We run inspection rounds on outdoor industrial sites, and people now walk them in all weathers.
We need a four-wheel battery robot that drives these rounds by itself and carries our navigation equipment.

1. Volume is 200 a year. It is a mid-priced professional machine.
2. At most 700 mm long, 500 mm wide and 550 mm high, without payload. At most 50 kg.
3. It turns round in a 750 mm aisle and clears 50 mm obstacles under its body.
4. It carries 8 kg on top, bolted through our standard plate: four M4 screws on 150 by 75 mm.
5. It reaches 1.5 m/s on the level. Laden, it drives up and down 15 degree ramps 100 m long, and stands on them with the power off.
6. It runs 4 hours on a charge at a mean draw of 120 W. The system is 48 V, for our 54.6 V chargers.
7. It works outdoors in rain, mud and puddles. We want IP67.
8. It carries our navigation set: a computer of 150 x 120 x 56 mm (35 W), two 34 mm square cameras, a planar lidar 40 mm across, GNSS and radio antennas, and a touch monitor of 278 x 162 x 14 mm with VESA 75 holes. Operators press on the monitor's edge with up to 50 N.
9. The lidar sees at least 180 degrees ahead. The cameras look forward and tilt by hand, 15 degrees either way.
10. The emergency stop follows IEC 60204-1, survives any single fault, and halts the robot within 1 m on the level. Loss of power must stop it too, without tipping it.
11. One person can push a dead robot aside.
12. Our site mechanics service it with hand tools, and change a wheel without opening the body.

The maker is a general metalworking shop with machining, sheet work, welding and coating. It has regular suppliers for castings, mouldings, extrusions, forgings, printed parts, gears, rubber and electronics.

## Design

**1. What the worst day asks for**

I size the drive and axles for the mass limit plus payload: 58 kg, or 569 N.
- Ramp: 569 N x sin 15° = 147 N. On 222 mm wheels that is 8.2 N m a side.
- One wheel may briefly carry the whole 569 N.
- 1.5 m/s needs 129 rpm at the wheels.

**2. Turning in a 750 mm aisle**

Steered front wheels lose. With the inner wheel at 35 degrees and a 290 mm wheelbase, the turning centre lies 414 mm beside that wheel. The outer rear wheel then runs a circle of about 1.6 m.

I fix all four wheels and run the two sides at different speeds. The farthest point is a tyre shoulder, 327 mm from the middle, so the robot turns inside 655 mm.

The price is tyre scrub. At a grip of 0.7, 398 N acts 145 mm from the middle, which makes 58 N m. Across the 380 mm track that takes at most 152 N, or 17 N m, a side. A wheelbase shorter than the track keeps this down.

There is no suspension, only 2.50-4 air tyres, so a wheel can lift on rough ground.

**3. One motor for each side**

Four hub motors of half the size would be rated at 7.2 N m each. With one wheel of a side in the air, the ramp's 8.2 N m would overload the other. One motor coupled to both wheels can supply it.

I choose a 250 W, 3,000 rpm servo with a 20:1 planetary gearbox:
- 0.8 N m x 20 x 0.9 = 14.4 N m rated, 28.8 N m peak
- 150 rpm, or 1.74 m/s

Hard turns on grippy ground exceed the rating but not the peak, so they must be short.

Each gearmotor is 200 mm long and the tub is 298 mm wide inside, so two do not fit end to end. One lies across the tub ahead of the battery and one behind it. The right side is the left turned half a turn, so both use the same pieces.

**4. Two chains and their slack**

- All sprockets have 17 teeth, with a pitch radius of 25.9 mm. Peak pull is 28.8 / 0.0259 = 1.11 kN; an 06B chain breaks at about 8.9 kN.
- A short chain of 36 links drives the nearer axle. A twin sprocket there sends a 78-link chain to the far one. The rows stand 21 mm apart because a connecting clip needs 10.05 mm on each side.
- The drive bracket slides on its ledge to tension the short chain. An acetal shoe presses on the long one. Near the end of its life this chain bears on the shoe's rim, which then wears faster.
- The motor sprocket runs between two cheeks with a bearing in the outer one, so the gearbox shaft is not overhung.
- The ledge is 6 mm steel. Above the axle housing it is cut away from the wall, so a 6 mm rib on one side of the drive and a 4 mm web on the other carry most of the pull.

**5. Axles that spare the gearbox**

Two 6004 bearings in a screwed-in housing carry each wheel. They stand 27 mm apart, with the wheel's middle 42 mm outboard. If one wheel carries all 569 N and slides sideways, 398 N acts 111 mm below the axle, and the outer bearing sees (569 x 69 + 398 x 111) / 27 = 3.1 kN. At peak torque the two chains load the inner one with 1.11 x 68 / 27 = 2.8 kN and 1.11 x 47 / 27 = 1.9 kN, at an angle, or about 3.8 kN together. The static rating is about 5 kN.

The axle is most stressed where the hub's keyway starts: (569 x 24 + 398 x 111) / 400 mm³ = 145 MPa. It is stainless 420, which yields at about 345 MPa even annealed; the everyday quarter load gives 36 MPa, low enough for fatigue, and it is hardened under the seal lip.

**6. A tub that water cannot enter**

A frame of profiles with panels would need a seal at every joint. A moulded or cast tub would spread large tools over 200 a year. I weld the tub from S235 sheet: 3 mm sides, 2 mm belly and deck.

- The hatch is 264 mm wide because the assembled drive unit is 260 mm long.
- Lid and control panel seat on blind bosses, which squeeze 4 mm foam to 2.5 mm.
- Fenders hang on weld studs and bumpers on welded lugs, so their screws do not pierce the skin.
- Each axle has a two-lip seal, and an O-ring under its housing's flange.

**7. Sensors that lift off in one piece**

A tray on four 45 mm posts carries the computer, sensors and a housing. The lidar stands ahead of the housing, which hides about 125 degrees behind it and leaves 235 free. The payload bolts to blind nuts in the housing's flat roof, above the lidar's plane and behind the cameras.

The 35 W computer needs air, so the tray has slots and a fan. The housing sheds rain but does not bear immersion. The cameras, lidar, antennas and monitor have no rating yet; rain-rated ones must be chosen.

**8. Stopping, holding and power**

- Spring brakes of 0.8 N m on the motors give 2 x 0.8 x 20 / 0.111 = 288 N, against the ramp's 147 N. If one stays open, the other's 144 N still exceeds the laden pull of 53 x 9.81 x sin 15° = 135 N. With 0.6 N m it would be 108 N, and the robot would roll. Even 0.8 N m is thin: 58 kg would pull 147 N, so robot and brakes must be measured before release.
- The laden centre of mass is estimated at 215 mm high, so the robot tips at 145 / 215 = 0.67 g. At 53 kg the brakes give 0.55 g, or 0.62 g with the gears' drag.
- The stop button has two separate channels. Each cuts the torque and the brake current of both drivers at once. If the drives ramped down first and lost their torque after 1.3 s, a driver that ignored the ramp would carry the robot 1.3 x 1.74 = 2.3 m.
- To push a dead robot, a button opens the brakes from a 12 V reserve battery. They draw 2 x 8 W, or 1.33 A, so ten pushes of ten minutes take 2.2 Ah of its 3 Ah. It cannot be recharged; the mechanics replace it each year, through the control panel's opening. The main switch cuts the button off while the robot is on, or a jammed button would hold both brakes open through a stop.
- The battery holds 48 V x 12 Ah = 576 Wh, or 4.8 hours at 120 W.
- A brake chopper on the nose plate burns the energy of descents. I estimate over three minutes at full speed on 15 degrees before the robot must slow; a 100 m ramp takes one.
- Each servo driver sits beside the tail of the motor it feeds, so motor leads are short. The leads from the board plate to lamps, chopper, converter and rear controls drop between battery and motors, tied to the plate's turned-up edges. Only the camera leads cross a joint, and they have drip loops.

**Making**

- Tub, fenders, tray, housing and monitor brackets: laser-cut sheet, bent where needed. Bends keep an inside radius equal to the thickness.
- Axle holes and ledge threads: cut after welding, so that heat does not shift them.
- Axles, hubs, bearing housings, sprockets, bosses: turned, then milled or broached where needed.
- Drive bracket: sawn from an aluminium extrusion, then milled, since its section is constant.
- Rim halves: spun. One shape serves all eight.
- Gaskets: die-cut foam.
- Bought: gearmotors, chains, bearings, seals, tyres, batteries, sensors, and all electrics but the control board.

**Assembly**

1. Weld the tub, bore and tap it, and coat it.
2. Fit lamps, bumpers and front strip.
3. Build the axle units, lower them through the hatch and push them out through the walls. The 55.3 mm sprocket cannot pass the 52 mm hole from outside.
4. Fit chopper, converter, chain shoes, drive units, chains and servo drivers.
5. Fit the battery, then the board plate with its electrics.
6. Stick the reserve battery to the rear wall, fit the control panel and harness, close the lid and test for leaks.
7. Fit fenders and wheels, then the sensor module, then the monitor.

**Check against the brief**

1. Volume: met, with no large tools. Price: not costed, to be done before release.
2. Size: met, 595 x 450 x 469 mm. Mass: met, about 45 kg.
3. Aisle: met, 655 mm. Clearance: met, 60 mm.
4. Payload: pattern met. The 1.5 mm roof and tray under 8 kg on rough ground: to be tested. A payload that reaches more than 70 mm behind the pattern's middle meets the monitor's upper edge, so I need the plate's size.
5. Speed: met, 1.74 m/s. Climbing and holding: met. Long descents: to be tested for chopper heat.
6. Run time: met by calculation, 4.8 hours with a new battery. If age or frost takes over a sixth, it is missed; the pack must then be replaced, or grow. 48 V and the chargers' voltage: met, 13 x 4.2 V = 54.6 V. The charge circuit is laid out for 3 A behind a 5 A fuse, so I need the chargers' current.
7. IP67: missed for the sensor module; to be tested for the tub. A question for the buyer: is rain protection enough for a module that starts 247 mm above the ground? Sealing it means cooling the computer through the housing wall and buying IP67 cameras, lidar, monitor, antennas, router and inertial unit, at a higher price.
8. Navigation set: carried. The GNSS antennas stand beside the taller housing, so their reception is to be tested. A 50 N press puts under 20 MPa into the monitor's bracket; the 1.5 mm housing beneath it is to be tested.
9. Lidar: met, 235 degrees. Camera tilt: met. The slots allow 20 degrees either way, but two cameras turned fully toward each other would just touch.
10. IEC 60204-1: drawn as stop category 0, still to be assessed. Stop: 0.28 m on the level by calculation, plus the brakes' closing time, to be tested. Single fault: met on the level by calculation if one brake stays open. The other alone halts 53 kg in 1.74² / (2 x 144 / 53) = 0.56 m, which leaves it 0.25 s to close. On the ramp it has only 9 N to spare and lets the robot run on for about 9 m; its heat then, and whether one side's tyres grip enough on a wet ramp (0.54 is needed to hold, 0.57 for that stop), are to be tested. Other faults: to be worked out one by one, then tested. Power loss: the brakes close, but on a descent the motors can keep the converter alive; a stop on loss of the pack must be added. Tipping, at a stop or on power loss: to be tested. The 0.62 g of brakes and gears is too near the 0.67 g at which the laden robot tips on the level, and nearer still to the 0.65 g on the way down a ramp. Unless a measured centre of mass gives more room, the wheelbase must grow, for which the aisle leaves 95 mm.
11. Pushing: possible while a button holds the brakes open, with a flat battery too. Turning it aside takes up to 58 N m / 0.3 m = 193 N plus the gears' drag, one hand on the button: to be tested. A jammed button would leave a robot that is switched off free to roll; turning the main switch on closes its brakes, even on a flat battery. The release still needs a timer against this.
12. Hand tools: met. A wheel comes off with one nut. The battery is slow to reach: four module screws and a plug, 14 lid screws, then the board plate.

The model below leaves the sensor module unsealed, which waits for the buyer's answer. I release no robot until stops from full speed, with 8 kg on top, on the level and down a 15 degree ramp, have shown that it does not tip.

design.py (build123d, millimetres) builds the pieces and their assembly, and ends with product, the parts list, where each made piece names the folder of its shop programs. Its other words: bodies: what moves as one, the first standing still; joins: how the copies of a body hold; joints: a tree, each at 0 in the pose drawn; holds_by: the pair that keeps a setting, or hand, or load; couples: gears, screws, belts and cables; rolls: how it runs on the floor; cables: drawn only; order: each copy with the way it comes from, and how far; show: about six seconds of the product at work; along: threaded on before the wire is fixed; carries: the load of its use; yearly: how many are made in a year; spec: the ratings, loads, sizes and flows of such a product; drives: what moves each axis; tools: tool points with their payload; tolerances: datums, sizes and fits that matter, by piece. Part 1 of 4:

FILE: design.py
"""Four-wheel skid-steer navigation robot: a welded steel tub with two chain drives, and a sensor module on its lid.

The robot faces -y and its left side is +x. The right side is the left one turned half a turn about z.
"""

import math

from build123d import *


CLEAR = {2: 2.4, 3: 3.4, 4: 4.5, 5: 5.5, 6: 6.6, 8: 9}  # ISO 273 clearance holes
PITCH = {2: 0.4, 3: 0.5, 4: 0.7, 5: 0.8, 6: 1, 8: 1.25, 12: 1.75}
CLINCH_HOLE = {3: 4.2, 4: 5.4}
WELD_STUD_L, WELD_FLANGE, WELD_FLANGE_T = 10, 1.5, 1  # ISO 13918 PT: the flange is 1.5 wider than the thread; they need no hole in the tub
BLIND_NUT_D, BLIND_NUT_L, BLIND_NUT_THREAD = 8.4, 11, 8  # self-clinching M4 nut with a closed end
LEAD_IN = 0.5
EDGE_BREAK = 0.3  # on cut edges that a hand meets: tumbled on pieces up to 300 long, milled on longer ones; not drawn
WELD_LAND = 4.5  # kept free beside each 3 mm fillet weld in the tub
THIN, SHEET = 1.5, 2  # sheet thicknesses; each is bent at an inside radius of its own thickness

# Wheels
LENGTH, WHEELBASE, TRACK = 595, 290, 380
TYRE_R, TYRE_W, LUGS = 111, 60, 46
AXLE_Y, AXLE_Z, WHEEL_X = WHEELBASE / 2, TYRE_R, TRACK / 2
BEAD_R = 50.8  # 4 inch bead seat
RIM_R, RIM_W, RIM_WEB_R, RIM_WELL, RIM_DRUM, RIM_BORE, RIM_BEND = 58, 22, 41, 6, 17, 46, 3
RIM_LIP, RIM_PCD, VALVE_R, VALVE_HOLE = 3, 64, 43, 8.5
RIM_T = SHEET
VALVE_D, VALVE_BOOT, VALVE_STEM, VALVE_CAP, VALVE_THREAD = 7.7, 12, 19, 10, 7  # Schrader valve, ISO 4570 8V1

# Tub
TUB_X, TUB_Y, SIDE_T = 152, 239, 3
WALL_X = TUB_X - SIDE_T
FLOOR_Z, FLOOR_Y, KNEE_Z = 60, 168, 118
DECK_Z, DECK_Y, DECK_ANGLE = 240, 178, 28  # the rear end repeats the front
NOSE_T, FRONT_T = 3, 4
NOSE_ANGLE = math.degrees(math.atan2(KNEE_Z - FLOOR_Z, TUB_Y - FLOOR_Y))
NOSE_L = math.hypot(KNEE_Z - FLOOR_Z, TUB_Y - FLOOR_Y)
BROW_Z = DECK_Z - (TUB_Y - DECK_Y) * math.tan(math.radians(DECK_ANGLE))
FRONT_Z0 = KNEE_Z + NOSE_T * math.cos(math.radians(NOSE_ANGLE))
FRONT_Z1 = BROW_Z - SHEET * math.cos(math.radians(DECK_ANGLE))
FLOOR_TOP = FLOOR_Z + SHEET
GROOVE_W, GROOVE_DEEP = 2, 0.8
NOSE_GROOVES_X = [52 * (k - 2.5) for k in range(6)]
FRONT_GROOVES_Z, FRONT_GROOVE_L = (147, 158, 178, 189), 140
HATCH_X, HATCH_Y, HATCH_R = 132, 155, 10
LID_X, LID_Y, LID_R, LID_T, GASKET_T, GASKET_GAP = 150, 176, 3, 3, 4, 2.5
LID_Z = DECK_Z + GASKET_GAP
KEYING = 15  # one screw of the lid and one of the control panel stand off their pitch, so that each fits one way only
LID_SCREWS = [(s * (HATCH_X + 9), 100 * (k - 1.5)) for s in (1, -1) for k in range(4)] + [(100 * k + KEYING * ((s, k) == (1, 0)), s * (HATCH_Y + 10)) for s in (1, -1) for k in (-1, 0, 1)]
BOSS_D, BOSS_NECK_D, BOSS_L, BOSS_THREAD, BOSS_DRILL, GASKET_HOLE = 11, 8, 13, 8, 10, 8.5  # blind bosses; the lid seats on them
SLOPE_ROW = -35  # the row of screws and controls, down the deck's slopes
STRIP_TOP, STRIP_W = -5, 66
STRIP_SCREWS = [(110 * k, 0) for k in (-1, 0, 1)]
PANEL, PANEL_T, PANEL_OPENING = (292, 62, 3), 3, (264, 34, 6)  # the control panel on the rear slope: length, width, corner
PANEL_SCREWS = [(92 * (k - 1.5) + KEYING * ((s, k) == (1, 1)), s * 24) for s in (1, -1) for k in range(4)]
MODULE_X, CHARGE_X, SWITCH_X, STOP_X, RELEASE_X, VENT_X, AERIAL_X = 114, 76, 38, -8, -54, -88, -118  # rear controls
CONTROLS_X, STEMS_X = (RELEASE_X, STOP_X, SWITCH_X, CHARGE_X, MODULE_X), (VENT_X, AERIAL_X)
CONTROL_D, GLAND_D = 22, 12
PANEL_SEAL_T, PANEL_SEAL_GAP = 1.5, 1.2

# Lamps, bumpers and fenders
LAMP_X, LAMP_Z, LAMP_W, LAMP_H, LAMP_R, LAMP_GAP = 99, 170, 45, 51, 2, 0.6
LAMP_WINDOW, LENS, LED, LED_T = 22, 28, 20, 2
LAMP_SCREWS = [(17.5 * i, 20.5 * j) for i in (1, -1) for j in (1, -1)]
LAMP_OPENING = (LAMP_W + 2 * LAMP_GAP, LAMP_H + 2 * LAMP_GAP, LAMP_R + LAMP_GAP)
LAMP_BODY_T, LAMP_FLANGE, LAMP_PLAY, LAMP_THREAD, LAMP_DRILL = 11, 2.4, 0.2, 5.5, 7.5
LAMP_GASKET_T, LAMP_GASKET_GAP, LAMP_LEAD_D, LAMP_LEAD_Y = 3, 2, 5, -6
LAMP_LEDGE = SHEET + LAMP_GASKET_GAP
LAMP_FLOOR = LAMP_LEDGE + 0.8
LAMP_POCKETS = [(LENS + 1, 2.5, LAMP_LEDGE), (LAMP_WINDOW, 2.5, LAMP_FLOOR)]  # side, corner, depth
BAR, BAR_WALL, BAR_CORNER, BAR_R, BAR_ANGLE, BUMPER_Z = 25, 1.5, 4, 430, 18, 140
BAR_CENTRE_Y = BAR_R + BAR / 2 - LENGTH / 2
END_W, END_H = 22, 27
END_POCKET_W, END_POCKET_Y, END_POCKET_R, END_POCKET_DEEP = 16, 12, 4.5, 12  # open below: each end hangs on a lug of the tub
END_SCREW_Y, END_THREAD, END_DRILL = 22, 8, 11
LUG_W, LUG_T, LUG_HOLE, LUG_TAB, LUG_PLAY = 14, 6, 7, 12, 0.2  # its tab passes through the wall and is welded inside
END_R = BAR_R + END_H / 2
END_X0, END_Y0 = END_R * math.sin(math.radians(BAR_ANGLE)), BAR_CENTRE_Y - END_R * math.cos(math.radians(BAR_ANGLE))
END_L = (-TUB_Y - END_Y0) / math.cos(math.radians(BAR_ANGLE))
FENDER_X0, FENDER_X1, FENDER_Z, FENDER_FLAT, FENDER_TIP, FENDER_ANGLE = 156.5, 225, 232, (99, 187), 237, 30
FENDER_CORNER, FENDER_INNER_CORNER = 12, 5
FENDER_TAB_H, FENDER_STUD_DROP, FENDER_HOLE = 22, 13, 9  # the holes clear the studs' flanges by 1.2 all round
FENDER_TABS = [(FENDER_FLAT[0], FENDER_ANGLE, -70, 44, [0]), (AXLE_Y, 0, 0, 62, [24, -24]), (FENDER_FLAT[1], -FENDER_ANGLE, 29, 32, [0])]  # from y, at a slope: middle, width, studs

# Stub axle and its housing, as stations along x
JOURNAL_D, BEARING_D, BEARING_W, LAND_D, SEAT_D, THREAD_D, RELIEF_D = 20, 42, 12, 25, 17, 12, 9.4  # bearings 6004; the seal runs on the land
JOURNAL_FIT, SLIP_FIT = 0.01, 0.02  # k6 under the bearings; hubs and sprockets slide on
LAND_X0, HUB_X0, NUT_X, AXLE_X1 = 154, 165, 183, 202
AXLE_THREAD, AXLE_DRILL, END_WASHER_T = 15, 18, 2  # a screw and washer draw the sprocket against its shoulder
CENTRE_D, CENTRE_ANGLE = 4, 60  # the centre hole in its outer end, on which it is ground
LAND_HRC, LAND_CASE = 50, 1  # DIN 3760 asks for 45 HRC under the lip
SPACER_L, SPACER_BORE = 15, 20.2
BEARINGS_X = (LAND_X0 - 2 * BEARING_W - SPACER_L, LAND_X0 - BEARING_W)
SHAFT_CLIP_X0, SHAFT_GROOVE_W, SHAFT_GROOVE_D, SHAFT_CLIP_T = 113.65, 1.3, 19, 1.2  # DIN 471 20 x 1.2
RELIEF_X0, RELIEF_W = NUT_X - 0.5, 3
KEY, KEY_DEEP, KEY_TOP, SPROCKET_KEY_L, HUB_KEY_L = 5, 3, 2.3, 28, 14  # DIN 6885 5 x 5: form A under the sprocket, form B under the hub
HUB_KEY_X = NUT_X - 0.5 - HUB_KEY_L / 2
CASE_X0, CASE_X1, CASE_D, CASE_LIP_D, FLANGE_D, FLANGE_T, SPIGOT_D, SPIGOT_FIT = 112, 163.5, 54, 35, 84, 16, 52, 0.06
CASE_PCD, CASE_THREAD, CASE_DRILL = 64, 10.5, 12.5
CLIP_X0, CLIP_GROOVE_W, CLIP_GROOVE_D, CLIP_T = 154.2, 1.85, 44.5, 1.75  # DIN 472 42 x 1.75
SEAL_W = 7  # DIN 3760 25 x 42 x 7
ORING_BORE, ORING_CORD, ORING_GROOVE_W, ORING_GROOVE_DEEP = 74, 2, 2.7, 1.5
HUB_FLANGE_D, HUB_FLANGE_T, HUB_CUP_D, HUB_PILOT_D = 76, 6, 38, RIM_BORE - 0.4
HUB_BOSS_D = BEARING_D + 2  # it shields the lip seal from spray and grit

# Chain drive, ISO 606 06B: a short chain from the motor to the nearer axle, and a long one from axle to axle
CHAIN_PITCH, ROLLER_D, CHAIN_INNER, CHAIN_PLATE_H, CHAIN_PLATE_T, CHAIN_PIN_D, CHAIN_PIN_L = 9.525, 6.35, 5.72, 8.2, 1.3, 3.28, 13.5
CHAIN_ROOM = 11  # beside a chain's middle; the connecting link's clip takes 10.05, either way round
TEETH, TIP_D, TOOTH_W, TOOTH_SEAT_R, TOOTH_FLANK_R, TOOTH_SEAT_ANGLE = 17, 55.3, 5.3, 3.3, 14.5, 125
TOOTH_ANGLE = 360 / TEETH
PITCH_R = CHAIN_PITCH / 2 / math.sin(math.pi / TEETH)
TOOTH_TAPER = (0.8, 4)  # along the axis, along the radius
ROW_PITCH, SPROCKET_HUB_D, SPROCKET_L = 21, 28, 34
LONG_X = CASE_X0 - CHAIN_ROOM
SHORT_X = LONG_X - ROW_PITCH
SPROCKET_X1 = LONG_X + TOOTH_W / 2
SPROCKET_X0 = SPROCKET_X1 - SPROCKET_L
AXLE_X0, SPROCKET_KEY_X = SPROCKET_X0 + 0.5, SPROCKET_X0 + SPROCKET_L / 2
SHORT_LINKS, LONG_LINKS = 36, 78
SHORT_SPAN = (SHORT_LINKS - TEETH) / 2 * CHAIN_PITCH
MOTOR_Y = -120
MOTOR_Z = AXLE_Z + math.sqrt(SHORT_SPAN**2 - (AXLE_Y + MOTOR_Y) ** 2)
MOTOR_SIZE, MOTOR_L, MOTOR_PILOT, MOTOR_PCD, SHAFT_D, SHAFT_L, SHAFT_KEY_L = 60, 200, 50, 70, 14, 38, 22  # 60 mm servo face
MOTOR_PLUGS_X, MOTOR_PLUG = (-97, -115), (14, 20, 11)
SHOE_Y, SHOE_D, SHOE_H, SHOE_R, SHOE_THREAD, SHOE_DRILL = -68, 28, 15, 40, 9, 11  # a crowned shoe on a screw takes up 1.4% of wear in the long chain
SHOE_SCREW_L, SHOE_SCREW_IN = 50, 7  # the shoe bears on a nut on the screw

# Drive bracket, from the gearbox's face and axis; the sprocket runs between its two cheeks
BRACKET_W, BRACKET_TOP, BRACKET_BOTTOM, BRACKET_CORNER = 64, 42, -41, 1
INNER_CHEEK, WINDOW_W, OUTER_CHEEK, BRACKET_FOOT_W, BRACKET_FOOT_T, BRACKET_LIP = 6, 24, 11, 19, 7, 2
WINDOW_BOTTOM, WINDOW_TOP = -33, 36.5  # riding on the tips of the braked sprocket, the chain passes 1.6 under the top
CHEEK_Z = INNER_CHEEK + WINDOW_W
FOOT_Z = CHEEK_Z + OUTER_CHEEK
BRACKET_TIE, CHAIN_WAY_R, CHAIN_WAY_DEEP = (-26, 3), 4.5, 10.5  # the chain leaves on both sides of a tie
GEARBOX_CBORE_D, GEARBOX_CBORE_DEEP = 10, 3
SUPPORT_BORE, SUPPORT_D, SUPPORT_W, SUPPORT_FLOAT, SUPPORT_LIP_D = 25, 37, 7, 0.5, 33  # bearing 6805; its outer ring floats
FOOT_SCREW_PITCH, SLIDE_SLACKEN, SLIDE_TIGHTEN = 34, 2, 6
MOTOR_X = SHORT_X - CHAIN_ROOM - INNER_CHEEK
PINION_X0, PINION_HUB_L = SHORT_X - TOOTH_W / 2, WINDOW_W - CHAIN_ROOM + TOOTH_W / 2
PINION_L, SET_SCREW_Z, SET_SCREW_L = PINION_HUB_L + SUPPORT_W, (TOOTH_W + PINION_HUB_L) / 2, 8

# A ledge along each side wall carries the drive, the chain shoe and a servo driver
LEDGE_Z, LEDGE_T, LEDGE_STEP_Y, LEDGE_Y1, LEDGE_X = 160, 6, -79, 80, 90
LEDGE_UNDER, LEDGE_GUIDE_X = LEDGE_Z - LEDGE_T, MOTOR_X + CHEEK_Z + BRACKET_LIP
LEDGE_WINDOW = (36, 86, 6)
LEDGE_GAP, LEDGE_GAP_DEEP = (66, 30), 19  # at the wall and at its floor: over the axle housing the ledge stands off the wall, and no weld lies within 8 of the flange
RIB_Y, WEBS_Y, WEB_FOOT_Z = -88, (-198, 62), 98  # the drive stands between the rib and the first web; 1.1 kN of chain pull puts 100 MPa into the wall
BRACE_TOP, BRACE_TIP, BRACE_ELBOW, BRACE_FOOT = 50, 6, (35, 11), 10  # rib and webs reach over the long chain
LEDGE_Y0 = WEBS_Y[0] - FRONT_T / 2 - WELD_LAND
DRIVER, DRIVER_AT, DRIVER_PITCH, DRIVER_PLUG_H = (60, 110, 32), (114, 12), 122, 8  # it stands clear of the ledge's weld

# Battery and electrics
BATTERY, PAD_T, PAD_GAP, BATTERY_PLAY = (162, 128, 100), 6, 4, 1  # eight staggered rows of five 21700 cells at a pitch of 22.5, under their protection board
PACK_PLUG, PACK_AT, PACK_PLAY = (18, 40, 20), (66, 33), 2  # keyed plug on the pack's top: plus, minus, the charge pair and the switch pair
PAD, PAD_R = (108, BATTERY[1] - 10), 5
BATTERY_Z = FLOOR_TOP + THIN + PAD_GAP
SHELF_Z = BATTERY_Z + BATTERY[2] + PAD_GAP
SHELF_TOP = SHELF_Z + SHEET
SHELF_X, SHELF_Y, EAR_X, EAR_Y, EAR_W, EAR_END = 78, 66.5, 50, 75, 18, 82
BOARD, BOARD_AT, BOARD_LIFT = (88, 62, 1.6), (-30, -33), 8
BOARD_HOLES = [(i * (BOARD[0] / 2 - 4), j * (BOARD[1] / 2 - 4)) for i in (1, -1) for j in (1, -1)]
BOARD_Z = SHELF_Z + BOARD_LIFT
PLUGS_X, PLUGS_Y = (-31, -22, -13, -4, 10.5, 26), 25
PLUG_ROWS = {1: ("supply", "stop A", "stop B", "coil", "right driver", "module"), -1: ("right lamp", "left lamp", "mirror contact", "thermistor", "left driver", "receiver")}
BOARD_PLUGS = {name: (x, side * PLUGS_Y) for side, names in PLUG_ROWS.items() for name, x in zip(names, PLUGS_X)}
PRECHARGE_AT, CONTACTOR_AT, DIODE_AT, FUSE_AT, CHARGE_FUSE_AT, BUS_AT, RECEIVER_AT = (-60, 33), (-21, 33), (12, 33), (37, 33), (66, -33), (45, -33), (26, -33)
FOOT_PITCH, FOOT_T = 54, 3
LANE_Y, UNDER_MOTOR = 74, 150  # the cables drop beside the cradle and pass under the motors
COMB_Y, COMB_H, COMB_X, COMB_SLOT, TIE_PITCH, TIE_Z = 71, 20, 39, 5, 16, 13  # they are tied to the board plate's turned-up edges
TIE = (14, 9.8, 3.6)
RESERVE, RESERVE_Z = (118, 52, 16), 156  # on the tub's rear wall; it comes out through the control panel's opening
POTTED, POTTED_STUD_X, POTTED_HOLE = (96, 68, 32), 55, 6.5  # brake chopper and converter; their holes clear the studs' flanges
POTTED_LEAD_Y, POTTED_LEAD_H, CONVERTER_Y = 24, 8, 120  # the floor cools the converter; the nose plate cools the chopper, 90 from the pack
POTTED_STUDS = [(i * POTTED_STUD_X, 0) for i in (1, -1)]

# Sensor module
TRAY_X, TRAY_Y0, TRAY_Y1, TRAY_Z, TRAY_H, POST_AF = 150, -181, 175, 292, 45, 12
TRAY_UNDER = TRAY_Z - THIN
TRAY_SEAM = 0.2  # the gap at each corner, before welding
POSTS = [(s * 138, y) for s in (1, -1) for y in (-101, 163)]
POST_L, POST_THREAD, POST_DRILL = TRAY_UNDER - LID_Z - LID_T, 13, 16
VENTS, VENT_PITCH, VENT_W, VENT_L, VENTS_X, VENTS_Z = 8, 8, 3, 24, 106, 270
HOOD_X, HOOD_Y0, HOOD_Z, HOOD_CHAMFER, HOOD_RIDGE_Y, HOOD_ANGLE, HOOD_FLANGE = 97, -83, 437, (14, 16), 40, 32, 18
HOOD_BACK_Z = HOOD_Z - (TRAY_Y1 - HOOD_RIDGE_Y) * math.tan(math.radians(HOOD_ANGLE))
SEAL_T, SEAL_GAP = 1.5, 1  # foam under the housing's foot
HOOD_FOOT_Z, FOOT_SEAL_Y, FOOT_SEAL_W = TRAY_Z + SEAL_GAP, (HOOD_Y0, -66, 158, 172), 6
HOOD_OUTLINE = [(TRAY_Y1, HOOD_FOOT_Z), (TRAY_Y1, HOOD_BACK_Z), (HOOD_RIDGE_Y, HOOD_Z), (HOOD_Y0 + HOOD_CHAMFER[0], HOOD_Z), (HOOD_Y0, HOOD_Z - HOOD_CHAMFER[1]), (HOOD_Y0, HOOD_FOOT_Z)]
HOOD_SCREWS = [(s * 72, y) for s in (1, -1) for y in (HOOD_Y0 + 11, TRAY_Y1 - 11)]
OUTLET_X, OUTLET_Z, GLAND_X, GLAND_Z = -50, 320, 45, 307  # air outlet and gland in the housing's back
RAIN_HOOD, RAIN_HOOD_W = [(0, 29), (0, 18), (9, 9), (9, -16)], 80  # over the outlet, from its middle
PAYLOAD_Y, PAYLOAD_PITCH = -14, (150, 75)  # four blind M4 nuts in the flat roof, above the lidar's plane and behind the cameras
PAYLOAD_NUTS = [(i * PAYLOAD_PITCH[0] / 2, PAYLOAD_Y + j * PAYLOAD_PITCH[1] / 2) for i in (1, -1) for j in (1, -1)]
COVER_OUTLINE = [(166, 293), (166, 346), (36, 427), (-65, 427), (-75, 417), (-75, 293)]
COVER_SCREWS = [(-58, 421), (31, 421), (159, 336), (159, 303), (40, 303), (-69, 303)]
COVER_SEAL_LINE, COVER_SEAL_W, FRAME_MARGIN = [(159, 303), (159, 340), (31, 421), (-62, 421), (-69, 414), (-69, 303)], 11, 7  # the foam runs along the screws
COVER_SEAL_T, COVER_GAP = 3, 2  # the cover seats on standoffs; between them it keeps 0.6 of the foam's 1 of squeeze
MONITOR, MONITOR_AT, MONITOR_LIFT, MONITOR_PLUG_Y, VESA = (278, 162, 14), 84, 26, 25, 75  # VESA MIS-D 75
SADDLE, SADDLE_LEG, SADDLE_PITCH, SADDLE_SCREW_Z, SADDLE_PLAY = 100, 21, 70, 13, 0.4  # two channels, one inside the other with play at each leg, carry the monitor
SADDLE_SCREWS = [(30 * i, SADDLE_PITCH / 2 * j) for i in (1, -1) for j in (1, -1)]
MOUNT, MOUNT_Z, MOUNT_HOLE, MOUNT_SCREW_Y, MOUNT_THREAD, MOUNT_DRILL = (38, 75, 12), 379, 18, 31, 7.8, 9.4
MOUNT_RECESS_D, MOUNT_RECESS_DEEP, CAMERA_LEADS = 27, 2.2, [(3, -2), (-3, 2)]  # the grommet behind the bracket
CAMERA, CAMERA_PITCH, CAMERA_FRONT, CAMERA_DEEP = 34, 42, 34, 21
YOKE_W, YOKE_DISC, YOKE_REACH, YOKE_SCREW_X = 10, 22, 19, 7
YOKE_SLOT_R, YOKE_SLOT_ANGLES, CAMERA_TILT = 7.5, (90, 0, 180), 20  # three arc slots a side
LIDAR_Y, LIDAR_D, LIDAR_H, LIDAR_SCREW_X, LIDAR_HOLE = -135, 40, 33, 14, 16
ANTENNAS, ANTENNA_D, ANTENNA_H = [(s * 125, y) for y in (-36, 132) for s in (1, -1)], 45, 47
COMPUTER, COMPUTER_Y = (150, 120, 56), 30
COMPUTER_STUDS = [(i * 83, COMPUTER_Y + j * 45) for i in (1, -1) for j in (1, -1)]
ROUTER, ROUTER_Y, INS, INS_Y = (100, 70, 26), 50, (70, 50, 22), -95  # under the tray's top
FAN, FAN_T, FAN_AT, FAN_PITCH = 50, 10, (-52, 127), 40
BLOCK_AT, GROMMETS, GROMMET_HOLE = (GLAND_X, 123), [(40, -52), (-8, 140)], 22
POLES = {"+12 V": -15, "0 V": -5, "CANH": 5, "CANL": 15}  # along the terminal block
UNIT_STUDS = [(s * (size[0] / 2 + 7), y) for size, y in ((ROUTER, ROUTER_Y), (INS, INS_Y)) for s in (1, -1)]


def polar(r, angle):
    return r * math.cos(math.radians(angle)), r * math.sin(math.radians(angle))


def bolt_circle(diameter):
    return [polar(diameter / 2, 45 + 90 * k) for k in range(4)]


def feet(at):
    return [(at[0], at[1] + s * FOOT_PITCH / 2) for s in (1, -1)]


def outline(*corners):
    """A sketch through corners (x, y) or (x, y, radius)."""
    with BuildSketch() as sketch:
        Polygon(*[corner[:2] for corner in corners], align=None)
        for x, y, *radius in corners:
            if radius and radius[0]:
                fillet(sketch.vertices().sort_by_distance((x, y, 0))[0], radius[0])
    return sketch.sketch


def strip_faces(points, thickness, radius):
    """The corners of both faces of a bent strip; the metal lies to the left of the line through points."""
    spots = [Vector(*p) for p in points]
    ways = [(b - a).normalized() for a, b in zip(spots, spots[1:])]
    near, far = [], []
    for spot, a, b in zip(spots, [ways[0], *ways], [*ways, ways[-1]]):
        other = spot + Vector(-a.Y - b.Y, a.X + b.X) * (thickness / (1 + a.dot(b)))
        turn = a.cross(b).Z
        radii = (0, 0) if abs(turn) < 1e-9 else (radius + thickness, radius) if turn > 0 else (radius, radius + thickness)
        near.append((spot.X, spot.Y, radii[0]))
        far.append((other.X, other.Y, radii[1]))
    return near, far


def strip(points, thickness, radius=None):
    """The section of a bent strip."""
    near, far = strip_faces(points, thickness, radius or thickness)
    return outline(*near, *far[::-1])


def inset(corners, distance, radius):
    """The corners (x, y, radius) of a counterclockwise outline that is moved inward."""
    return [(round(x, 2), round(y, 2), radius) for x, y, _ in strip_faces([corners[-1], *corners, corners[0]], distance, 0)[1][1:-1]]


def ring(inner, outer, z0, z1):
    """The section of a ring about z, for revolving."""
    return Plane.XZ * outline((inner / 2, z0), (outer / 2, z0), (outer / 2, z1), (inner / 2, z1))


def tapped(d, thread, drill):
    """The section of a blind tapped hole that runs from the origin toward -z."""
    core = (d - PITCH[d]) / 2
    return Plane.XZ * outline((0, 0), (d / 2, 0), (d / 2, -thread), (core, -thread), (core, -drill), (0, -drill - core * math.tan(math.radians(20))))


def tapped_hole(d, thread, drill):
    with BuildPart() as hole:
        revolve(tapped(d, thread, drill), Axis.Z)
    return hole.part


UP = (Align.CENTER, Align.CENTER, Align.MIN)
DOWN = (Align.CENTER, Align.CENTER, Align.MAX)
FLIP = Rot(180, 0, 0)
HALF_TURN = Rot(0, 0, 180)
SIDES = [Location(), HALF_TURN]  # left and right, or front and rear
ACROSS = Plane.YZ.location  # z of a piece points to the left
AHEAD = Plane.XZ.location  # z of a piece points forward
FRONT_SLOPE = Pos(0, -DECK_Y, DECK_Z) * Rot(DECK_ANGLE, 0, 0)
NOSE = Pos(0, -(FLOOR_Y + TUB_Y) / 2, (FLOOR_Z + KNEE_Z) / 2) * Rot(180 - NOSE_ANGLE, 0, 0)
HOOD_SLOPE = Pos(0, HOOD_RIDGE_Y, HOOD_Z) * Rot(-HOOD_ANGLE, 0, 0) * Pos(0, MONITOR_AT)
FENDER_FACETS = [(Pos(0, s * y) * Rot(s * slope, 0, 0) * Pos(0, s * middle), width, studs) for s in (1, -1) for y, slope, middle, width, studs in FENDER_TABS]
FENDER_HOLES = [facet * ACROSS * Pos(y, -FENDER_STUD_DROP) for facet, _, studs in FENDER_FACETS for y in studs]
CAMERA_SCREWS = [(up, YOKE_REACH + forward) for up, forward in (polar(YOKE_SLOT_R, angle) for angle in YOKE_SLOT_ANGLES)]


STRIP_SEAT = FRONT_SLOPE * Pos(0, SLOPE_ROW)
PANEL_SEAT = HALF_TURN * STRIP_SEAT * HALF_TURN
END_PLACE = Pos(END_X0, END_Y0) * Rot(0, 0, BAR_ANGLE)
LUG_FOOT = END_PLACE * Pos(END_W / 2, END_L - END_W / 2 * math.tan(math.radians(BAR_ANGLE))) * Rot(0, 0, -BAR_ANGLE)  # where a lug meets the wall
LUG_X, LUG_Z = LUG_FOOT.position.X, BUMPER_Z - END_H / 2 + END_POCKET_DEEP - LUG_T / 2
LUG_SLOT = (LUG_TAB + 2 * LUG_PLAY, LUG_T + 2 * LUG_PLAY)
FOOT_SLOTS = [(s * FOOT_SCREW_PITCH / 2, FOOT_Z + BRACKET_FOOT_W / 2) for s in (1, -1)]
FOOT_SCREWS = [(MOTOR_X + z, MOTOR_Y + x + (SLIDE_TIGHTEN - SLIDE_SLACKEN) / 2) for x, z in FOOT_SLOTS]
DRIVER_SCREWS = [(DRIVER_AT[0], DRIVER_AT[1] + s * DRIVER_PITCH / 2) for s in (1, -1)]
LEDGE_THREADS = {8: [*FOOT_SCREWS, (LONG_X, SHOE_Y)], 4: DRIVER_SCREWS}


def control(x):
    """The seat of a control on the panel."""
    return PANEL_SEAT * Pos(x, 0, GASKET_GAP + PANEL_T)


# ---------------------------------------------------------------- tub


def make_side_plate():
    half = [(FLOOR_Y, FLOOR_Z, 4), (TUB_Y, KNEE_Z, 4), (TUB_Y, BROW_Z, 2), (DECK_Y, DECK_Z, 4)]
    with BuildPart() as piece:
        extrude(outline(*half, *[(-y, z, r) for y, z, r in half[::-1]]), SIDE_T)
        with Locations((AXLE_Y, AXLE_Z), (-AXLE_Y, AXLE_Z)):
            Hole(SPIGOT_D / 2)
            with Locations(*bolt_circle(CASE_PCD)):
                Hole(CLEAR[6] / 2)
    return piece.part


def make_ledge():
    """Its inner edge guides the drive bracket. The origin lies in the top face, in the robot's middle."""
    mouth, floor = [length / 2 for length in LEDGE_GAP]
    gap = [(WALL_X, -AXLE_Y - mouth), (WALL_X - LEDGE_GAP_DEEP, -AXLE_Y - floor, 10), (WALL_X - LEDGE_GAP_DEEP, -AXLE_Y + floor, 10), (WALL_X, -AXLE_Y + mouth)]
    with BuildPart() as piece:
        with BuildSketch():
            add(outline((WALL_X, LEDGE_Y0), *gap, (WALL_X, LEDGE_Y1), (LEDGE_X, LEDGE_Y1, 4), (LEDGE_X, LEDGE_STEP_Y, 2), (LEDGE_GUIDE_X, LEDGE_STEP_Y, 2), (LEDGE_GUIDE_X, LEDGE_Y0, 4)))
            with Locations(DRIVER_AT):
                RectangleRounded(*LEDGE_WINDOW, mode=Mode.SUBTRACT)
        extrude(amount=-LEDGE_T)
        for d, spots in LEDGE_THREADS.items():
            with Locations(*spots):
                Hole(d / 2)
    return piece.part


def brace(foot_z, thickness):
    """The origin lies in the corner between wall and ledge."""
    foot, (reach, drop) = foot_z - LEDGE_UNDER, BRACE_ELBOW
    with BuildPart() as piece:
        extrude(outline((0, foot), (0, 0), (-BRACE_TOP, 0), (-BRACE_TOP, -BRACE_TIP), (-reach, -drop, 5), (-BRACE_FOOT, foot)), thickness)
    return piece.part


def make_ledge_rib():
    """From the floor to the ledge, along the wall."""
    return brace(FLOOR_TOP, LEDGE_T)


def make_ledge_web():
    """Under each end of the ledge."""
    return brace(WEB_FOOT_Z, FRONT_T)


def make_belly():
    start = -FLOOR_Y + SHEET * math.tan(math.radians(NOSE_ANGLE))
    with BuildPart() as piece:
        extrude(Plane.YZ * strip([(start, 0), (FLOOR_Y, 0), (TUB_Y, KNEE_Z - FLOOR_Z), (TUB_Y, FRONT_Z1 - FLOOR_Z)], SHEET), WALL_X, both=True)
        with BuildSketch(Plane.XZ.offset(-TUB_Y)):  # for the rear bumper's lugs
            with Locations((LUG_X, LUG_Z - FLOOR_Z), (-LUG_X, LUG_Z - FLOOR_Z)):
                Rectangle(*LUG_SLOT)
        extrude(amount=SHEET, mode=Mode.SUBTRACT)
    return piece.part


NOSE_GROOVE_L = NOSE_L - 6


def make_nose_plate():
    with BuildPart() as piece:
        Box(2 * WALL_X, NOSE_L, NOSE_T, align=DOWN)
        with BuildSketch():
            with Locations(*[(x, 0) for x in NOSE_GROOVES_X]):
                SlotOverall(NOSE_GROOVE_L, GROOVE_W, rotation=90)
        extrude(amount=-GROOVE_DEEP, mode=Mode.SUBTRACT)
    return piece.part


def make_front_plate():
    """The origin lies in the outer face, at the lamps' height."""
    with BuildPart() as piece:
        extrude(outline((-WALL_X, FRONT_Z0 - LAMP_Z), (WALL_X, FRONT_Z0 - LAMP_Z), (WALL_X, FRONT_Z1 - LAMP_Z), (-WALL_X, FRONT_Z1 - LAMP_Z)), -FRONT_T)
        with BuildSketch():
            with Locations((LAMP_X, 0), (-LAMP_X, 0)):
                RectangleRounded(*LAMP_OPENING)
            with Locations((LUG_X, LUG_Z - LAMP_Z), (-LUG_X, LUG_Z - LAMP_Z)):
                Rectangle(*LUG_SLOT)
        extrude(amount=-FRONT_T, mode=Mode.SUBTRACT)
        with BuildSketch():
            with Locations(*[(0, z - LAMP_Z) for z in FRONT_GROOVES_Z]):
                SlotOverall(FRONT_GROOVE_L, GROOVE_W)
        extrude(amount=-GROOVE_DEEP, mode=Mode.SUBTRACT)
    return piece.part


def make_deck():
    top = Pos(0, 0, -DECK_Z)
    with BuildPart() as piece:
        extrude(Plane.YZ * strip([(TUB_Y, BROW_Z - DECK_Z), (DECK_Y, 0), (-DECK_Y, 0), (-TUB_Y, BROW_Z - DECK_Z)], SHEET), WALL_X, both=True)
        with BuildSketch():
            RectangleRounded(2 * HATCH_X, 2 * HATCH_Y, HATCH_R)
            with Locations(*LID_SCREWS):
                Circle(BOSS_NECK_D / 2 + 0.15)
        extrude(amount=-SHEET, mode=Mode.SUBTRACT)
        with Locations(*[top * STRIP_SEAT * Pos(*spot) for spot in STRIP_SCREWS]):
            Hole(CLINCH_HOLE[4] / 2, SHEET)
        with BuildSketch(Plane(top * PANEL_SEAT)):
            RectangleRounded(*PANEL_OPENING)
            with Locations(*PANEL_SCREWS):
                Circle(BOSS_NECK_D / 2 + 0.15)
        extrude(amount=-SHEET, mode=Mode.SUBTRACT)
    return piece.part


def make_control_panel():
    """The controls are fitted to it on the bench."""
    with BuildPart() as piece:
        with BuildSketch():
            RectangleRounded(*PANEL)
            for spots, d in ((PANEL_SCREWS, CLEAR[4]), ([(x, 0) for x in CONTROLS_X], CONTROL_D + 0.4), ([(x, 0) for x in STEMS_X], GLAND_D + 0.4)):  # IEC 60947-5-1 22 mm cut-outs
                with Locations(*spots):
                    Circle(d / 2, mode=Mode.SUBTRACT)
        extrude(amount=PANEL_T)
    return piece.part


def make_panel_gasket():
    """Closed-cell EPDM foam."""
    with BuildPart() as piece:
        with BuildSketch():
            RectangleRounded(*PANEL)
            RectangleRounded(*PANEL_OPENING, mode=Mode.SUBTRACT)
            with Locations(*PANEL_SCREWS):
                Circle(GASKET_HOLE / 2, mode=Mode.SUBTRACT)
        extrude(amount=GASKET_T)
    return piece.part


def make_lid_boss():
    """The origin lies in the face that the lid or the control panel seats on."""
    neck, c = -GASKET_GAP - SHEET, LEAD_IN
    with BuildPart() as piece:
        revolve(Plane.XZ * outline((0, 0), (BOSS_NECK_D / 2 - c, 0), (BOSS_NECK_D / 2, -c), (BOSS_NECK_D / 2, neck), (BOSS_D / 2, neck), (BOSS_D / 2, -BOSS_L), (0, -BOSS_L)), Axis.Z)
        revolve(tapped(4, BOSS_THREAD, BOSS_DRILL), Axis.Z, mode=Mode.SUBTRACT)
    return piece.part


def make_lid():
    with BuildPart() as piece:
        with BuildSketch():
            RectangleRounded(2 * LID_X, 2 * LID_Y, LID_R)
            with Locations(*LID_SCREWS):
                Circle(CLEAR[4] / 2, mode=Mode.SUBTRACT)
            with Locations(*POSTS):
                Circle(6 / 2, mode=Mode.SUBTRACT)
        extrude(amount=LID_T)
    return piece.part


def make_lid_gasket():
    """Closed-cell EPDM foam."""
    with BuildPart() as piece:
        with BuildSketch():
            RectangleRounded(2 * LID_X, 2 * LID_Y, LID_R)
            RectangleRounded(2 * HATCH_X, 2 * HATCH_Y, HATCH_R, mode=Mode.SUBTRACT)
            with Locations(*LID_SCREWS):
                Circle(GASKET_HOLE / 2, mode=Mode.SUBTRACT)
        extrude(amount=GASKET_T)
    return piece.part


def make_front_strip():
    with BuildPart() as piece:
        with BuildSketch():
            with Locations((0, STRIP_TOP - STRIP_W / 2 - SLOPE_ROW)):
                RectangleRounded(2 * TUB_X, STRIP_W, 2)
            with Locations(*STRIP_SCREWS):
                Circle(CLEAR[5] / 2, mode=Mode.SUBTRACT)
        extrude(amount=SHEET)
    return piece.part


def make_fender():
    """One strip over both wheels of a side. The origin lies on the tub's side, level with the flats."""
    inner, outer = FENDER_FLAT
    fall = math.tan(math.radians(FENDER_ANGLE))
    half = [(FENDER_TIP, (outer - FENDER_TIP) * fall), (outer, 0), (inner, 0)]
    x0, x1 = FENDER_X0 - TUB_X, FENDER_X1 - TUB_X
    with BuildPart() as piece:
        extrude(Plane.YZ.offset(x0) * strip([*half, (0, -inner * fall), *[(-y, z) for y, z in half[::-1]]], SHEET), x1 - x0)
        for x, radius in ((x1, FENDER_CORNER), (x0, FENDER_INNER_CORNER)):
            fillet([e for e in piece.edges() if abs(e.center().Y) > FENDER_TIP - 1 and abs(e.center().X - x) < 0.01 and abs(e.length - SHEET) < 0.01], radius)
        for facet, width, _ in FENDER_FACETS:  # a tab under each facet
            extrude(facet * (Plane.XZ * strip([(x0, 0), (0, 0), (0, -FENDER_TAB_H)], SHEET)), width / 2, both=True)
        with Locations(*FENDER_HOLES):
            Hole(FENDER_HOLE / 2, SHEET)
    return piece.part


def make_bumper_bar():
    """Rolled square tube; the origin is the middle of its centre line."""
    with BuildPart() as piece:
        with BuildSketch(Plane(Pos(0, BAR_R) * Rot(0, 0, -BAR_ANGLE) * Pos(0, -BAR_R) * ACROSS)):
            RectangleRounded(BAR, BAR, BAR_CORNER)
            RectangleRounded(BAR - 2 * BAR_WALL, BAR - 2 * BAR_WALL, BAR_CORNER - BAR_WALL, mode=Mode.SUBTRACT)
        revolve(axis=Axis((0, BAR_R, 0), (0, 0, 1)), revolution_arc=2 * BAR_ANGLE)
    return piece.part


END_SCREW = Pos(END_W / 2, END_SCREW_Y, END_POCKET_DEEP - END_H / 2) * FLIP


def make_bumper_end():
    with BuildPart() as piece:
        extrude(outline((0, 0), (END_W, 0), (END_W, END_L - END_W * math.tan(math.radians(BAR_ANGLE))), (0, END_L)), END_H / 2, both=True)
        fillet(piece.faces().sort_by(Axis.Y)[0].edges().filter_by(Axis.X), BAR_CORNER)
        with BuildSketch(Plane.XY.offset(-END_H / 2)):
            with Locations((END_W / 2, END_POCKET_Y + END_L / 2)):
                RectangleRounded(END_POCKET_W, END_L, END_POCKET_R)
        extrude(amount=END_POCKET_DEEP, mode=Mode.SUBTRACT)
        with Locations(END_SCREW):
            add(tapped_hole(6, END_THREAD, END_DRILL), mode=Mode.SUBTRACT)
    return piece.part


def make_opposite_bumper_end():
    with BuildPart() as piece:
        add(make_bumper_end())
        mirror(about=Plane.XY, mode=Mode.REPLACE)
    return piece.part


def make_bumper_lug():
    """It leans like the bumper's end. The origin lies in the wall's outer face, in the lug's middle."""
    lean = math.radians(BAR_ANGLE)
    to_lug, root = LUG_FOOT.inverse() * END_PLACE, LUG_W / 2 / math.cos(lean)
    nose = [(to_lug * Pos((END_W + s * LUG_W) / 2, END_POCKET_Y + 1)).position for s in (-1, 1)]
    with BuildPart() as piece:
        extrude(outline(*[(p.X, p.Y, END_POCKET_R) for p in nose], (root, 0), (LUG_TAB / 2, 0), (LUG_TAB / 2, FRONT_T), (-LUG_TAB / 2, FRONT_T), (-LUG_TAB / 2, 0), (-root, 0)), LUG_T / 2, both=True)
        with Locations(to_lug * Pos(END_W / 2, END_SCREW_Y)):
            Hole(LUG_HOLE / 2)
    return piece.part


def make_lamp_plate():
    with BuildPart() as piece:
        with BuildSketch():
            RectangleRounded(LAMP_W, LAMP_H, LAMP_R)
            RectangleRounded(LAMP_WINDOW, LAMP_WINDOW, 1, mode=Mode.SUBTRACT)
            with Locations(*LAMP_SCREWS):
                Circle(CLEAR[3] / 2, mode=Mode.SUBTRACT)
        extrude(amount=-SHEET)
    return piece.part


def make_lamp_gasket():
    """Closed-cell EPDM foam, behind the lens."""
    with BuildPart() as piece:
        with BuildSketch():
            RectangleRounded(LENS, LENS, 2)
            RectangleRounded(LAMP_WINDOW, LAMP_WINDOW, 2, mode=Mode.SUBTRACT)
        extrude(amount=LAMP_GASKET_T)
    return piece.part


def make_lamp_lens():
    with BuildPart() as piece:
        with BuildSketch():
            RectangleRounded(LENS, LENS, 2)
        extrude(amount=-SHEET)
    return piece.part


LAMP_PILOT = (LAMP_OPENING[0] - 2 * LAMP_PLAY, LAMP_OPENING[1] - 2 * LAMP_PLAY, LAMP_OPENING[2])
LAMP_BODY = (LAMP_OPENING[0] + 2 * LAMP_FLANGE, LAMP_OPENING[1] + 2 * LAMP_FLANGE)


def make_lamp_body():
    """Welded into the front plate; its screw holes are blind, and it cools the LED. The origin lies in the lamp plate's seat."""
    with BuildPart() as piece:
        with BuildSketch():
            RectangleRounded(*LAMP_PILOT)
        extrude(amount=-LAMP_BODY_T)
        with Locations((0, 0, SHEET - FRONT_T)):
            Box(*LAMP_BODY, LAMP_BODY_T + SHEET - FRONT_T, align=DOWN)
        for side, corner, deep in LAMP_POCKETS:
            with BuildSketch():
                RectangleRounded(side, side, corner)
            extrude(amount=-deep, mode=Mode.SUBTRACT)
        with Locations(*LAMP_SCREWS):
            add(tapped_hole(3, LAMP_THREAD, LAMP_DRILL), mode=Mode.SUBTRACT)
        with Locations((0, LAMP_LEAD_Y)):
            Hole(LAMP_LEAD_D / 2)
    return piece.part


# ---------------------------------------------------------------- axles, wheels and drives


def axle_profile():
    """(diameter, x) along the axle, from its inner end."""
    seat, journal, c = SEAT_D - SLIP_FIT, JOURNAL_D + JOURNAL_FIT, LEAD_IN
    return [(seat - 2 * c, AXLE_X0), (seat, AXLE_X0 + c), (seat, SPROCKET_X1), (journal - 2 * c, SPROCKET_X1), (journal, SPROCKET_X1 + c), (journal, LAND_X0), (LAND_D, LAND_X0),
            (LAND_D, HUB_X0 - 3 * c), (LAND_D - 2 * c, HUB_X0), (seat, HUB_X0), (seat, RELIEF_X0 - c), (seat - 2 * c, RELIEF_X0),
            (RELIEF_D, RELIEF_X0), (RELIEF_D, RELIEF_X0 + RELIEF_W), (THREAD_D, RELIEF_X0 + RELIEF_W), (THREAD_D, AXLE_X1 - 1.2), (THREAD_D - 2.4, AXLE_X1)]


KEYWAYS = [[x + s * straight / 2 for s in (-1, 1)] for x, straight in ((SPROCKET_KEY_X, SPROCKET_KEY_L - KEY), (HUB_KEY_X, HUB_KEY_L))]  # between the centres of their round ends
CENTRE_DEEP = CENTRE_D / 2 / math.tan(math.radians(CENTRE_ANGLE / 2))


def make_axle():
    with BuildPart() as piece:
        revolve(Plane.XZ * outline((0, 0), *[(d / 2, x - AXLE_X0) for d, x in axle_profile()], (0, AXLE_X1 - AXLE_X0)), Axis.Z)
        revolve(ring(SHAFT_GROOVE_D, LAND_D, SHAFT_CLIP_X0 - AXLE_X0, SHAFT_CLIP_X0 + SHAFT_GROOVE_W - AXLE_X0), Axis.Z, mode=Mode.SUBTRACT)
        with BuildSketch(Plane.YZ.offset(SEAT_D / 2 - KEY_DEEP)):
            for start, end in KEYWAYS:
                with Locations((0, (start + end) / 2 - AXLE_X0)):
                    SlotCenterToCenter(end - start, KEY, rotation=90)
        extrude(amount=KEY, mode=Mode.SUBTRACT)
        with Locations(FLIP):
            add(tapped_hole(6, AXLE_THREAD, AXLE_DRILL), mode=Mode.SUBTRACT)
        with Locations((0, 0, AXLE_X1 - AXLE_X0)):
            Cone(0, CENTRE_D / 2, CENTRE_DEEP, align=DOWN, mode=Mode.SUBTRACT)
    return piece.part


def make_bearing_spacer():
    with BuildPart() as piece:
        revolve(ring(SPACER_BORE, LAND_D, 0, SPACER_L), Axis.Z)
    return piece.part


def make_bearing_housing():
    """The origin lies in the flange's sealing face."""
    z0, z1, clip, c = CASE_X0 - WALL_X, CASE_X1 - WALL_X, CLIP_X0 - WALL_X, LEAD_IN
    shoulder, bore, spigot = BEARINGS_X[0] - WALL_X, BEARING_D / 2, (SPIGOT_D - SPIGOT_FIT) / 2
    groove = ORING_BORE + ORING_CORD
    with BuildPart() as piece:
        revolve(Plane.XZ * outline((CASE_LIP_D / 2, z0), (CASE_D / 2 - c, z0), (CASE_D / 2, z0 + c), (CASE_D / 2, -FLANGE_T), (FLANGE_D / 2 - c, -FLANGE_T), (FLANGE_D / 2, c - FLANGE_T),
                                   (FLANGE_D / 2, -c), (FLANGE_D / 2 - c, 0), (spigot, 0), (spigot, z1 - 2 * c), (spigot - 2 * c, z1), (bore + c, z1), (bore, z1 - 2 * c),
                                   (bore, shoulder), (CASE_LIP_D / 2, shoulder)), Axis.Z)
        revolve(ring(BEARING_D, CLIP_GROOVE_D, clip, clip + CLIP_GROOVE_W), Axis.Z, mode=Mode.SUBTRACT)
        revolve(ring(groove - ORING_GROOVE_W, groove + ORING_GROOVE_W, -ORING_GROOVE_DEEP, 0), Axis.Z, mode=Mode.SUBTRACT)
        with Locations(*bolt_circle(CASE_PCD)):
            add(tapped_hole(6, CASE_THREAD, CASE_DRILL), mode=Mode.SUBTRACT)
    return piece.part


def keyway(bore):
    return outline((0, -KEY / 2), (bore / 2 + KEY_TOP, -KEY / 2), (bore / 2 + KEY_TOP, KEY / 2), (0, KEY / 2))


HUB_SEAT_L, HUB_FACE, HUB_L = NUT_X - HUB_X0, WHEEL_X - RIM_T - HUB_X0, WHEEL_X + RIM_T - HUB_X0


def make_hub():
    bore, pilot, back, c = SEAT_D / 2, HUB_PILOT_D / 2, HUB_FACE - HUB_FLANGE_T, LEAD_IN
    with BuildPart() as piece:
        revolve(Plane.XZ * outline((bore, c), (bore + c, 0), (HUB_BOSS_D / 2 - c, 0), (HUB_BOSS_D / 2, c), (HUB_BOSS_D / 2, back), (HUB_FLANGE_D / 2 - c, back),
                                   (HUB_FLANGE_D / 2, back + c), (HUB_FLANGE_D / 2, HUB_FACE - c), (HUB_FLANGE_D / 2 - c, HUB_FACE), (pilot, HUB_FACE), (pilot, HUB_L - c), (pilot - c, HUB_L),
                                   (HUB_CUP_D / 2, HUB_L), (HUB_CUP_D / 2, HUB_SEAT_L), (bore, HUB_SEAT_L)), Axis.Z)
        extrude(keyway(SEAT_D), HUB_SEAT_L, mode=Mode.SUBTRACT)
        with Locations(*bolt_circle(RIM_PCD)):
            Hole(6 / 2)
    return piece.part


RIM_LINE = [(RIM_BORE / 2, 0), (RIM_WEB_R, 0), (BEAD_R, RIM_WELL), (BEAD_R, RIM_DRUM), (RIM_R, RIM_W), (RIM_R, RIM_W + RIM_LIP)]  # the face toward the tyre


def make_rim_half():
    with BuildPart() as piece:
        revolve(Plane.XZ * strip(RIM_LINE, RIM_T, RIM_BEND), Axis.Z)
        with Locations(*bolt_circle(RIM_PCD)):
            Hole(CLEAR[6] / 2)
        with Locations((VALVE_R, 0)):
            Hole(VALVE_HOLE / 2)
    return piece.part

def tooth_gap():
    """Half of a roller's gap, about +x: the root, the end of the seat, and the middle and the end of the flank."""
    half = TOOTH_SEAT_ANGLE / 2
    centre, toward = Vector(PITCH_R, 0), Vector(*polar(1, 180 - half))
    flank = centre + toward * (TOOTH_SEAT_R + TOOTH_FLANK_R)
    on_flank = [flank + Vector(*polar(TOOTH_FLANK_R, turn - half)) for turn in (8, 16)]
    return [(p.X, p.Y) for p in (centre - Vector(TOOTH_SEAT_R, 0), centre + toward * TOOTH_SEAT_R, *on_flank)]


def tooth_gaps():
    """All the gaps of a sprocket; a tooth stands on +x, over the keyway."""
    root, *upper = tooth_gap()
    lower = [(x, -y) for x, y in upper]
    with BuildSketch() as gap:
        with BuildLine():
            ThreePointArc(lower[0], root, upper[0])
            ThreePointArc(*upper)
            ThreePointArc(*lower)
            Line(upper[-1], lower[-1])
        make_face()
    with BuildSketch() as gaps:
        with PolarLocations(0, TEETH, start_angle=TOOTH_ANGLE / 2):
            add(gap.sketch)
    return gaps.sketch


def tooth_row(z):
    """Corners of the turned rim that a row of teeth is cut from."""
    tip, (along, down) = TIP_D / 2, TOOTH_TAPER
    return [(tip - down, z), (tip, z + along), (tip, z + TOOTH_W - along), (tip - down, z + TOOTH_W)]


def sprocket(bore, length, rows, *hub_end):
    """hub_end: the corners (radius, z) from the hub's end to its end face."""
    hub, c = SPROCKET_HUB_D / 2, LEAD_IN
    rims = [corner for k in range(rows) for corner in [(hub, k * ROW_PITCH)][:k] + tooth_row(k * ROW_PITCH) + [(hub, k * ROW_PITCH + TOOTH_W)]]
    with BuildPart() as piece:
        revolve(Plane.XZ * outline((bore / 2, c), (bore / 2 + c, 0), *rims, *(hub_end or [(hub, length - c), (hub - c, length)]), (bore / 2 + c, length), (bore / 2, length - c)), Axis.Z)
        extrude(tooth_gaps(), length, mode=Mode.SUBTRACT)
        extrude(keyway(bore), length, mode=Mode.SUBTRACT)
    return piece.part


def make_wheel_sprocket():
    return sprocket(SEAT_D, SPROCKET_L, 1)


def make_twin_sprocket():
    return sprocket(SEAT_D, SPROCKET_L, 2)


def make_motor_sprocket():
    """Its hub ends in the journal of the outboard bearing."""
    journal = (SUPPORT_BORE + JOURNAL_FIT) / 2
    with BuildPart() as piece:
        add(sprocket(SHAFT_D, PINION_L, 1, (SPROCKET_HUB_D / 2, PINION_HUB_L), (journal, PINION_HUB_L), (journal, PINION_L - LEAD_IN), (journal - LEAD_IN, PINION_L)))
        with BuildSketch(Plane.YZ):
            with Locations((0, SET_SCREW_Z)):
                Circle(5 / 2)
        extrude(amount=-SPROCKET_HUB_D, mode=Mode.SUBTRACT)
    return piece.part


BRACKET_SEAT = LEDGE_Z - MOTOR_Z
WINDOW = [(y, z, 2 * BRACKET_CORNER) for y, z in ((WINDOW_BOTTOM, INNER_CHEEK), (WINDOW_TOP, INNER_CHEEK), (WINDOW_TOP, CHEEK_Z), (WINDOW_BOTTOM, CHEEK_Z))]


def bracket_section(stock=0):
    """The corners (y, z, radius) of the profile; stock lies on the gearbox's face, the seat and the lip."""
    r, lip, foot, toe = BRACKET_CORNER, CHEEK_Z + BRACKET_LIP + stock, BRACKET_SEAT + BRACKET_FOOT_T, FOOT_Z + BRACKET_FOOT_W
    return [(BRACKET_BOTTOM, -stock, stock), (BRACKET_TOP, -stock, stock), (BRACKET_TOP, FOOT_Z, r), (foot, FOOT_Z, r), (foot, toe, r), (BRACKET_SEAT - stock, toe, stock), (BRACKET_SEAT - stock, lip, stock), (BRACKET_BOTTOM, lip, stock)]


def make_drive_bracket():
    """A length of hollow profile. The gearbox's pilot and the outboard bearing's seat are bored in line; the lip runs along the ledge's edge."""
    with BuildPart() as piece:
        extrude(Plane.YZ * outline(*bracket_section()), BRACKET_W / 2, both=True)
        extrude(Plane.YZ * outline(*WINDOW), BRACKET_W / 2, both=True, mode=Mode.SUBTRACT)
        pilot, seat, floor, c = MOTOR_PILOT / 2, SUPPORT_D / 2, CHEEK_Z + SUPPORT_W + SUPPORT_FLOAT, LEAD_IN
        revolve(Plane.XZ * outline((0, 0), (pilot + c, 0), (pilot, c), (pilot, CHEEK_Z), (seat + c, CHEEK_Z), (seat, CHEEK_Z + c), (seat, floor), (SUPPORT_LIP_D / 2, floor), (SUPPORT_LIP_D / 2, FOOT_Z), (0, FOOT_Z)),
                Axis.Z, mode=Mode.SUBTRACT)
        with Locations(*[(x, y, FOOT_Z) for x, y in bolt_circle(MOTOR_PCD)]):  # the screws and their driver pass through the outer cheek
            CounterBoreHole(CLEAR[5] / 2, GEARBOX_CBORE_D / 2, FOOT_Z - INNER_CHEEK + GEARBOX_CBORE_DEEP, FOOT_Z)
        with BuildSketch(Plane.XZ.offset(-BRACKET_BOTTOM)):
            with Locations(*[(x + s * BRACKET_W / 2, INNER_CHEEK + WINDOW_W / 2) for x, s in zip(BRACKET_TIE, (-1, 1))]):
                RectangleRounded(BRACKET_W, WINDOW_W, CHAIN_WAY_R)
            with Locations(*FOOT_SLOTS):
                SlotCenterToCenter(SLIDE_SLACKEN + SLIDE_TIGHTEN, CLEAR[8])
        extrude(amount=-CHAIN_WAY_DEEP, mode=Mode.SUBTRACT)
    return piece.part


SHOE_CROWN = SHOE_R - math.sqrt(SHOE_R**2 - (SHOE_D / 2) ** 2)


def make_chain_shoe():
    """It bears on the edges of the chain's straight plates. The origin lies in the top face."""
    r, c = SHOE_D / 2, LEAD_IN
    with BuildPart() as piece:
        with BuildSketch(Plane.XZ):
            with BuildLine():
                Polyline((r, SHOE_CROWN - SHOE_H), (r, -c), (r - c, 0), (0, 0), (0, -SHOE_H))
                RadiusArc((0, -SHOE_H), (r, SHOE_CROWN - SHOE_H), -SHOE_R)
            make_face()
        revolve(axis=Axis.Z)
        revolve(tapped(8, SHOE_THREAD, SHOE_DRILL), Axis.Z, mode=Mode.SUBTRACT)
    return piece.part


# ---------------------------------------------------------------- battery bay

EARS = [(i * EAR_X, j * EAR_Y) for i in (1, -1) for j in (1, -1)]
SHELF_STUDS = [spot for at in (PRECHARGE_AT, CONTACTOR_AT, DIODE_AT, FUSE_AT, CHARGE_FUSE_AT, BUS_AT) for spot in feet(at)]
STANDOFFS = [(BOARD_AT[0] + x, BOARD_AT[1] + y) for x, y in BOARD_HOLES]


def make_battery_cradle():
    x, y, top = BATTERY[0] / 2 + BATTERY_PLAY + THIN, BATTERY[1] / 2 + BATTERY_PLAY + THIN, SHELF_Z - FLOOR_TOP
    with BuildPart() as piece:
        extrude(Plane.YZ * strip([(-EAR_END, top - THIN), (-y, top - THIN), (-y, 0), (y, 0), (y, top - THIN), (EAR_END, top - THIN)], THIN), EAR_X + EAR_W / 2, both=True)
        with BuildSketch(Plane.XZ):  # the cables drop between the ears
            with Locations((0, top)):
                RectangleRounded(2 * EAR_X - EAR_W, 30, 5)
        extrude(amount=EAR_END, both=True, mode=Mode.SUBTRACT)
        extrude(Plane.XZ * strip([(-x, 20), (-x, 0), (x, 0), (x, 20)], THIN), 40, both=True)
        with Locations(*[(*ear, top) for ear in EARS]):
            Hole(CLINCH_HOLE[4] / 2, THIN)
    return piece.part


def make_battery_pad():
    """Soft polyurethane foam; squeezed by a third, it presses with about 120 N."""
    with BuildPart() as piece:
        with BuildSketch():
            RectangleRounded(*PAD, PAD_R)
        extrude(amount=PAD_T)
    return piece.part


def make_board_plate():
    with BuildPart() as piece:
        with BuildSketch():
            RectangleRounded(2 * SHELF_X, 2 * SHELF_Y, 3)
            with Locations((EAR_X, 0), (-EAR_X, 0)):
                RectangleRounded(EAR_W, 2 * EAR_END, 3)
            with Locations((PACK_AT[0] + PACK_PLUG[0] / 2, PACK_AT[1])):  # the pack's plug stands in a notch
                RectangleRounded(2 * (PACK_PLUG[0] + PACK_PLAY), PACK_PLUG[1] + 2 * PACK_PLAY, PACK_PLAY, mode=Mode.SUBTRACT)
            for spots, d in ((EARS, CLEAR[4]), (SHELF_STUDS, 4), (STANDOFFS, CLINCH_HOLE[3])):
                with Locations(*spots):
                    Circle(d / 2, mode=Mode.SUBTRACT)
        extrude(amount=SHEET)
        for way in (1, -1):
            edge = [(way * SHELF_Y, 0), (way * COMB_Y, 0), (way * COMB_Y, SHEET + COMB_H)]
            extrude(Plane.YZ * strip(edge[::way], SHEET), COMB_X, both=True)
        with BuildSketch(Plane.XZ):
            with Locations((0, TIE_Z)):
                with GridLocations(TIE_PITCH, 0, 5, 1):
                    RectangleRounded(COMB_SLOT, COMB_SLOT, 0.5)
        extrude(amount=COMB_Y, both=True, mode=Mode.SUBTRACT)
    return piece.part


def make_control_board():
    with BuildPart() as piece:
        with BuildSketch():
            Rectangle(*BOARD[:2])
            with Locations(*BOARD_HOLES):
                Circle(3.2 / 2, mode=Mode.SUBTRACT)
        extrude(amount=BOARD[2])
    return piece.part


# ---------------------------------------------------------------- sensor module

FAN_SCREWS = [(FAN_AT[0] + i * FAN_PITCH / 2, FAN_AT[1] + i * FAN_PITCH / 2) for i in (1, -1)]
